We build vacuum grippers for robots that move pressed sheet parts and moulded covers between stations.
We need a 40 mm bellows suction cup for them, sold as a wearing part without its connector.

1. Volume: 50,000 cups a year.
2. Holding force: 42.4 N at -70 kPa on smooth, dry work. Payload: 2.2 kg in straight travel, also on lightly oiled work. Tell us what it may carry in a swing.
3. Our ejectors normally give -70 kPa but can reach -95 kPa. The cup should keep its shape throughout.
4. Pick heights vary by 11 mm. The cup must take this up, as its connector is rigidly fixed.
5. It must seal on flat work and on convex work with a radius of 120 mm or more.
6. When vented, it must let go and return to full height by itself, ready for the next pick.
7. Room: no more than 45 mm across, also when pressed flat, and 40 mm from the holder's shoulder to the relaxed lip.
8. It fits our existing connector, which screws into the holder from below: a 5.5 mm plain stem with a 4 mm air passage. At the stem's foot is a flange 14 mm across and 2 mm thick, with edges rounded to 0.5 mm. The flange's upper face sits 6.5 mm below the holder's flat shoulder.
9. Use is indoors at 0 to 50 °C, with mineral oil on some of the work.
10. Line staff must be able to change a worn cup without glue or special tools.
11. Cost matters a good deal: this is a middle-priced part that users replace often.
12. The maker is a rubber moulding shop. Its parts may stretch by no more than half as they leave the tool. It has no labour for loading inserts or joining pieces; trimming, washing and testing are all the handwork it can give.

---

**What the vacuum has to do**

The payload weighs 2.2 × 9.81 = 21.6 N, so 42.4 N is 1.96 times the weight. At the factor of two usual in straight travel, the limit is 42.4 / 2 / 9.81 = 2.16 kg, which rounds to the payload. For swings and sideways loads I take a factor of four, which allows 42.4 / 4 / 9.81 = 1.08 kg on dry work.

A 40 mm lip with a sealing ring 1.1 mm wide encloses a circle of 37.8 mm. At -70 kPa this could give 0.07 × 1,122 mm² = 79 N. The cup must deliver 54% of that, so the folds may take some of the pull to bend and close, but not half of it.

The same vacuum that lifts the work also squeezes the bellows from outside. The wall must therefore be easy to fold along the axis and hard to push out of round. This conflict shapes the whole section.

**Three folds, not two or four**

I draw the folds at a pitch of 7.3 mm, with three 40 mm rims. Inside, the free gaps between the lowest root, two ring ribs and the ceiling are about 3.9, 3.8 and 4.3 mm. Together they give 12 mm of travel before everything rests on everything else. Squeezing the rubber a little further gives the declared stroke of 12.8 mm.

Two such folds would leave about 8.2 mm. Even if the lip's 1.8 mm hollow flattened fully, that makes 10 mm, short of the 11 mm asked for. Deeper folds could make up the difference, but their cones would have to bend further. A fourth fold would raise the cup from 35.5 to 42.8 mm, over the 40 mm limit.

**Thin hinges, thick rings**

An even wall is simplest to draw, but it has one thickness for two opposite jobs. Thickening it against collapse also stiffens the folds, roughly with the cube of the thickness. Separate stiff rings in the folds would solve this, but the shop can't load inserts.

So I put the rubber where it works. The cones that bend are 0.8 mm thick. Inside each of the two upper roots is a rib 3.5 mm high with an inner diameter of 25 mm. It makes the root about 3.1 mm deep radially, against 1.7 mm without it. Bending stiffness against going oval rises by (3.1 / 1.7)³, about six times for the same height of ring.

The ribs can't go further inward. The cup has to pass over the core's crests, which are 37 mm across, so a 25 mm rib stretches by 37 / 25 - 1 = 48%. A 24 mm rib would stretch by 54%, past the shop's limit.

The ribs are also the end stop. They stack under a ceiling that thickens from the top cone toward the neck, to keep the load of the stack from turning the shoulder inside out; at -95 kPa this is to be tested.

**Letting air back behind the stack**

Ribs pressed together can seal off the spaces behind them. Vacuum left there would hold the folds shut after the cup is vented. Four radial grooves cross the underside of each rib, about 1 mm wide and 0.4 mm deep. They run from the rib's inner edge out to a diameter of 34 mm, so air reaches the closed fold below it and the rubber can spring back. The top fold, between the upper rib and the ceiling, has no grooves, so its release is to be tested.

**A lip that follows the work**

The lip thins to a 0.4 mm edge, so it can spread on the work. On a 120 mm radius, the work rises by (20² - 14²) / (2 × 120) = 0.85 mm from the lip's edge to the lowest root, which is 28 mm across inside. The underside is hollowed by 1.8 mm there, so the stiff root stays off the work as the lip touches down. The sealing ring is smooth, and no tool seam may cross it.

On oily work a lip without grip ribs would slide at about 36 N, 6.4 N short of the holding force. So 24 radial grip ribs, 0.8 mm wide and 0.3 mm high, stand in the hollow between diameters of 29 and 34 mm. They are there to press through the oil as the lip flattens, and the gaps between them give it somewhere to go. On a 120 mm radius, the work rises by (18.9² - 17²) / (2 × 120) = 0.28 mm from the sealing ring to their outer ends. These stand 0.4 mm above the lip's face, so the ring touches first.

**Holding the connector**

The bore is 4.8 mm. The 5.5 mm stem stretches it by 15%, which seals and grips without glue or an O-ring. The head is 6.5 mm thick above the flange's seat, to match the connector.

The flange sits in a 14 mm recess. With its rounded edges it bears between diameters of 5.5 and 13 mm, on 109 mm². The full holding force presses there at 42.4 / 109 = 0.39 MPa, which is light for a rubber that tears only at some 10 MPa. The neck around the recess has a 3 mm wall and a section of 160 mm², so it sees 0.27 MPa in a straight pull.

The recess runs on below the flange to a depth of 8 mm. This takes rubber out of the thickest region and shortens the cure. Air passes from the lip through the chamber and recess into the stem's 4 mm passage. The cup has no cables or hoses of its own.

**Nitrile rubber, pressed in four pieces of steel**

Oil on the work rules out natural rubber, which swells in it. Silicone would seal well but tears more easily, a poor match for ribs stretched by 48%. I choose black NBR of 50 Shore A: soft enough for the lip and hinges, with the ribs supplying the stiffness.

At 50,000 a year a heated steel tool pays. The cup is pressed from a weighed blank and vulcanised. A head plate forms the top face and its rounded edge. Two splits form the rest of the outside and draw away sideways, which frees the rims. One core forms the lip's sealing face, chamber, recess and bore, so no seam lies on a seal. Small ridges on it form the vent grooves, and small grooves form the grip ribs.

Air helps the cup off the core. The fold roots and crests are rounded to 0.5 mm and the ribs to 0.8 mm, which eases the stretch and the repeated bending. The steel is cut oversize for shrinkage. Trimming, washing and a leak test finish the part.

**Fitting and changing**

There is nothing to assemble at the shop. The user wets the stem, passes the connector in through the lip and pushes the stem up through the bore until the flange seats. The 14 mm flange clears the 25 mm ribs easily. The connector is then screwed into the holder until the head meets the shoulder. A worn cup comes off in the reverse order.

**Check against the brief**

- **Volume:** 50,000 a year suits a heated tool; the press time per cup is to be tested.
- **Holding force, 42.4 N dry:** to be tested. I estimate 44 N if the lip is first pressed in by 3.8 mm. On oily work I expect about 36 N before the lip slides, not counting its grip ribs.
- **Payload, 2.2 kg:** to be tested, dry and oily, but on oil I expect a miss: 36 / 21.6 = 1.7 times the weight, where a lift needs about two. What the grip ribs add to this isn't known, so the miss stands until a trial shows 42.4 N on oil too; their number and height may have to change for it. At a mere touch I estimate 29 N of pull, only 1.3 times the weight, but free work that rises before the folds cave in closes them past 3.8 mm, where they give their full pull. Lifting 2.2 kg from a touch is to be tested with the thicker rims asked for below, on oil too. The swing limit of 1.08 kg assumes dry work and folds closed by at least 3.8 mm. On oily work the estimated 36 N leaves 36 / 4 / 9.81 = 0.9 kg at most, and sideways slip is to be tested.
- **Shape down to -95 kPa:** missed on work that is held down, and on the full payload picked at a touch. With the folds kept open, I expect them to cave in at about -80 kPa after a 3.8 mm press, and from about -40 kPa at a touch. Lighter work rises sooner and lets the folds close and support each other, but 2.2 kg rises from a touch only at about -70 × 21.6 / 29 = -52 kPa. The rims must be thickened outward, within the 45 mm allowed, until the open folds stand -95 kPa; whether the thin cones must grow too, at a cost in pull, has to be worked out.
- **Height differences, 11 mm:** met for travel, with about 12 mm free and 12.8 mm declared. Once thicker rims keep the folds from caving in first, the lowest work should need only a touch, as the estimated 29 N outpulls its 21.6 N and the folds then close by themselves. Only on work that can't rise does the full holding force need the 3.8 mm press, which leaves 12.8 - 3.8 = 9 mm of variation, 2 mm short. The buyer has yet to say whether any work is held down as it is picked; if so, the stroke must grow.
- **Convex work, 120 mm radius:** the lip has the depth; sealing is to be tested.
- **Release and return:** to be tested.
- **Room:** met as drawn, at 35.5 mm high where 40 mm is allowed, and 40 mm across. The lip flattens to about 41 mm, within the 45 mm.
- **Connector:** met at the stem, flange and shoulder.
- **0 to 50 °C and oil:** suits NBR, which commonly serves from about -20 to 100 °C; the compound is to be tested.
- **Changing:** met as to glue; turning the connector with ordinary tools while the cup is on it is to be tested.
- **Cost:** not costed. One piece and one moulding step keep it down.
- **Shop limits:** met, with no inserts or joints. The 48% stretch leaves little margin, so the compound must resist tearing while hot.

Very light work may also rise 2 to 3 mm beyond the declared stroke, as the stack and shoulder give. The robot's path should allow for it.

I haven't yet drawn the thicker rims into the model that follows. They and the trial of the grip ribs on oil hold up its release.

design.py (build123d, millimetres) builds the pieces and their assembly, and ends with product, the parts list, where each made piece names the folder of its shop programs. Its other words: bodies: what moves as one, the first standing still; order: each copy with the way it comes from, and how far; show: about six seconds of the product at work; stands: false if it is held, hung or bolted down; mounted: what a wall, door or bench holds; bends: pressed aside as the other moves; part_of: the larger machine; limbs: a latch, tab or flap that bends as part of its piece; yearly: how many are made in a year; spec: the ratings, loads, sizes and flows of such a product; tools: tool points with their payload.

FILE: design.py
"""Bellows suction cup, 40 mm, 3.5 convolutions: one moulding of black NBR, 50 Shore A."""

import math

from build123d import *


# Ratings
STROKE = 12.8  # height compensation
HOLDING_N = 42.4  # at -0.7 bar, with no safety factor
SAFETY = 2  # on the holding force, in straight travel; in shear or a swing it takes 4
PAYLOAD_KG = round(HOLDING_N / SAFETY / 9.81, 1)
APPROACH = 0.3  # share of the stroke that the lip is pressed in to pull the holding force on dry work; the payload needs only a touch
DEEPEST_BAR = -0.95

# Lip
CUP_D = 40  # lip and rims
LIP_EDGE = 0.4  # height of the lip's edge
LIP_LAND = 1.1  # smooth ring that seals on the work
THROAT_D = 28  # inside the lowest root
THROAT_Z = 1.8  # where the lip's hollow underside ends, clear of work of radius 100
THROAT_FILLET = 0.5

# Grip ribs under the lip, inside the sealing ring: they press through oil on the work
GRIPS = 24
GRIP_W = 0.8
GRIP_H = 0.3  # low enough that the sealing ring touches convex work first
GRIP_ENDS_D = (29, 34)

# Folds: from a root, a flat cone out to the lower edge of a rim, then a steep cone from its ledge in to the next root
RIMS = 3
RIM_Z = 5.2  # lower edge of the lowest rim
RIM_PITCH = 7.3
RIM_H = 1.6
LEDGE_D = 37.4  # where the steep cones stand on the rims
LEDGE_FILLET = 0.3
CONE_SLOPE = 26  # degrees, of the flat cones
ROOT_D = 30.5  # where the cones meet each other
ROOT_FILLET = 0.5
CREST_FILLET = 0.5  # inside, behind each rim
WALL = 0.8  # the hinges between rims and ribs, thin so that they take little from the pull

# Ring ribs inside the two upper roots: they keep the folds round at the holding force, and stack up as the end stop
RIB_D = 25  # stretches by less than half as it is stripped over the core
RIB_H = 3.5
RIB_DROP = 3  # from a root down to its rib's underside
RIB_FILLET = 0.8

# Vent grooves across the ribs' undersides: they let air in behind the stacked ribs, so that the folds spring open again
VENTS = 4  # under each rib
VENT_R = 0.5
VENT_DEPTH = 0.4
VENT_END_D = 33  # centres of their round ends, past the ring on which the fold below bears

# Top cone, shoulder, neck and head
SHOULDER_D = 29.4
SHOULDER_Z = 25.5
NECK_D = 20
NECK_Z = 27
NECK_FILLET = 0.6
HEAD_D = 23.8
HEAD_Z = 29.8
HEAD_FILLET = 1.2
HEIGHT = 35.5

# Top of the chamber, and the seat of the connector
CEILING_D = 29  # its highest ring, where the upper rib comes to rest
CEILING_Z = 21  # at the recess; it thickens toward the neck, so that the shoulder can't turn inside out
CEILING_FILLET = 2
BORE_D = 4.8  # seals on a connector's stem of 5.5, which stretches it by 15%
PASSAGE_D = 4  # the air way through that stem
RECESS_D = 14  # takes the connector's flange, put in through the lip; it holds five times the payload
RECESS_Z = 29  # the flange bears here
RECESS_FILLET = 0.5

# Corners of the folds as (radius, height)
CONE_RISE = math.tan(math.radians(CONE_SLOPE))
ROOT_DROP = (CUP_D - ROOT_D) / 2 * CONE_RISE
RIM_EDGES = [Vector(CUP_D / 2, RIM_Z + k * RIM_PITCH) for k in range(RIMS)]
ROOTS = [Vector(ROOT_D / 2, edge.Y - ROOT_DROP) for edge in RIM_EDGES]
LEDGES = [Vector(LEDGE_D / 2, edge.Y + RIM_H) for edge in RIM_EDGES]
RIB_LEVELS = [root.Y - RIB_DROP for root in ROOTS[1:]]


def behind(start, end):
    """The line of the chamber that lies one wall behind a cone."""
    way = (end - start).normalized()
    return Axis(start + Vector(-way.Y, way.X) * WALL, way)


def at_diameter(line, diameter):
    return line.intersect(Axis((diameter / 2, 0), (0, 1)))


def at_height(line, z):
    return line.intersect(Axis((0, z), (1, 0)))


def corners(sketch, points):
    """The sketch's vertices at these points."""
    return [sketch.vertices().sort_by_distance(point)[0] for point in points]


def vent_groove():
    """The room of one groove, along X from a rib's inner edge."""
    with BuildPart() as groove:
        with BuildSketch():
            with Locations(((RIB_D + VENT_END_D) / 4, 0)):
                SlotCenterToCenter((VENT_END_D - RIB_D) / 2, 2 * VENT_R)
            split(bisect_by=Plane.XZ)
        revolve(axis=Axis.X)
    return groove.part


def grip_rib():
    """One grip rib, along X, rooted as deep in the lip as it stands out."""
    land = CUP_D / 2 - LIP_LAND
    slope = THROAT_Z / (land - THROAT_D / 2)
    inner, outer = (Vector(d / 2, (land - d / 2) * slope) for d in GRIP_ENDS_D)
    with BuildPart() as rib:
        with BuildSketch(Plane.XZ):
            Polygon(
                (inner.X, inner.Y - GRIP_H),
                (outer.X, outer.Y - GRIP_H),
                (outer.X, outer.Y + GRIP_H),
                (inner.X, inner.Y + GRIP_H),
                align=None,
            )
        extrude(amount=GRIP_W / 2, both=True)
    return rib.part


def make_suction_cup():
    with BuildPart() as cup:
        # Lip, folds with their rims, top cone, shoulder, neck and head
        lip = [(CUP_D / 2, 0), (CUP_D / 2, LIP_EDGE)]
        folds = [corner for root, edge, ledge in zip(ROOTS, RIM_EDGES, LEDGES) for corner in (root, edge, (edge.X, ledge.Y), ledge)]
        neck = [(NECK_D / 2, NECK_Z), (NECK_D / 2, HEAD_Z)]
        head = [(HEAD_D / 2, HEAD_Z), (HEAD_D / 2, HEIGHT)]
        with BuildSketch(Plane.XZ) as outside:
            Polygon((0, 0), *lip, *folds, (SHOULDER_D / 2, SHOULDER_Z), *neck, *head, (0, HEIGHT), align=None)
            fillet(corners(outside, ROOTS), ROOT_FILLET)
            fillet(corners(outside, LEDGES), LEDGE_FILLET)
            fillet(corners(outside, neck), NECK_FILLET)
            fillet(corners(outside, head[1:]), HEAD_FILLET)
        revolve(axis=Axis.Z)

        # Chamber that follows the folds, with the connector's recess above it
        flat = [behind(root, edge) for root, edge in zip(ROOTS, RIM_EDGES)]
        steep = [behind(ledge, root) for ledge, root in zip(LEDGES, ROOTS[1:])]
        roof = behind(LEDGES[-1], LEDGES[-1] + Vector(-1, CONE_RISE))
        crests = [below.intersect(above) for below, above in zip(flat, [*steep, roof])]
        throat = [(THROAT_D / 2, THROAT_Z), at_diameter(flat[0], THROAT_D)]
        lower_rib, upper_rib = (
            [at_height(below, z), (RIB_D / 2, z), (RIB_D / 2, z + RIB_H), at_height(above, z + RIB_H)]
            for below, above, z in zip(steep, flat[1:], RIB_LEVELS)
        )
        ceiling = at_diameter(roof, CEILING_D)
        recess = [(RECESS_D / 2, CEILING_Z), (RECESS_D / 2, RECESS_Z)]
        with BuildSketch(Plane.XZ) as chamber:
            wall = [*throat, crests[0], *lower_rib, crests[1], *upper_rib, crests[2]]
            Polygon((0, 0), (CUP_D / 2 - LIP_LAND, 0), *wall, ceiling, *recess, (0, RECESS_Z), align=None)
            fillet(corners(chamber, throat), THROAT_FILLET)
            fillet(corners(chamber, crests), CREST_FILLET)
            fillet(corners(chamber, lower_rib + upper_rib), RIB_FILLET)
            fillet(corners(chamber, [ceiling]), CEILING_FILLET)
            fillet(corners(chamber, recess), RECESS_FILLET)
        revolve(axis=Axis.Z, mode=Mode.SUBTRACT)

        # Vent grooves under the ribs
        with Locations(*[(0, 0, z + VENT_DEPTH - VENT_R) for z in RIB_LEVELS]), PolarLocations(0, VENTS):
            add(vent_groove(), mode=Mode.SUBTRACT)

        # Grip ribs under the lip
        with PolarLocations(0, GRIPS):
            add(grip_rib())

        # Vacuum port
        with Locations((0, 0, HEIGHT)):
            Hole(BORE_D / 2, HEIGHT - RECESS_Z)
    return cup.part


# The stroke: the head is held, and the folds shut along the axis until the ribs lie on each other and under the ceiling.
# The lip stays the lowest face, and its thin cones bend flat.
RING_NAMES = ["lip", "lower fold", "middle fold"]
RING_LEVELS = [-WALL, 4.4, 11.7, 18.5]  # the rings meet in the flat cones
RING_RISES = [STROKE, 8.5, 4]
ARC = 0.5


def ring(k):
    """The k-th ring of the bellows from below; it has room for its rise once those above it have risen."""
    low, high, rise = RING_LEVELS[k], RING_LEVELS[k + 1], RING_RISES[k]
    return {
        "name": RING_NAMES[k],
        "of": "Suction cup-1",
        "box": [[-CUP_D, -CUP_D, low], [CUP_D, CUP_D, high]],
        "at": [-rise / math.radians(ARC), 0, (low + high + rise) / 2],
        "axis": [0, -1, 0],
        "range": [0, ARC],
        "after": {name: ARC for name in RING_NAMES[k + 1 :]},
    }


def drawn_in(share):
    """The bellows at that share of its stroke."""
    return {name: ARC * share for name in RING_NAMES}


if __name__ == "__main__":
    assembly = Compound(children=[
        Location((0, 0, 0)) * make_suction_cup(),  # Suction cup-1
    ])

# Sold without its connector. It has no drive, cable or board: the vacuum closes the folds, and the rubber springs back.
product = {
    "name": "Bellows suction cup, 40 mm, 3.5 convolutions",
    "yearly": 50000,
    "part_of": "vacuum gripper",
    "pieces": {"Suction cup": {"folder": "suction_cup", "material": "rubber NBR", "finish": "black rubber"}},
    "bodies": {"head": ["Suction cup-1"]},
    "stands": False,
    "mounted": ["Suction cup-1"],  # by its head alone, on the gripper's connector
    "limbs": [ring(2), ring(1), ring(0)],
    "bends": [["middle fold", "lower fold"], ["lower fold", "lip"]],  # each ring presses the thin rubber cone above it flat
    "tools": [{"on": "Suction cup-1", "at": [0, 0, 0], "payload_kg": PAYLOAD_KG}],
    "order": [{"put": ["Suction cup-1"]}],
    "show": [
        {"move": drawn_in(APPROACH), "seconds": 1.2},  # the lip is pressed onto the work
        {"move": drawn_in(APPROACH), "seconds": 0.6},  # the air is drawn out
        {"move": drawn_in(1), "seconds": 1.2},  # the folds close and lift the work
        {"move": drawn_in(1), "seconds": 1.8},  # it is carried
        {"move": drawn_in(0), "seconds": 1.2},  # vented, the cup lets go and springs back
    ],
    "spec": {
        "size": [CUP_D, CUP_D, HEIGHT],
        "grams": 13,
        "loads": [{"on": "Suction cup-1", "newtons": HOLDING_N, "way": [0, 0, -1], "at": [RECESS_D / 2, 0, CEILING_Z]}],  # spread all round the ceiling
        "flows": [{"of": "air", "bar": DEEPEST_BAR, "in": [0, 0, 1], "out": [0, 0, HEIGHT - 1], "bore": PASSAGE_D}],
    },
}
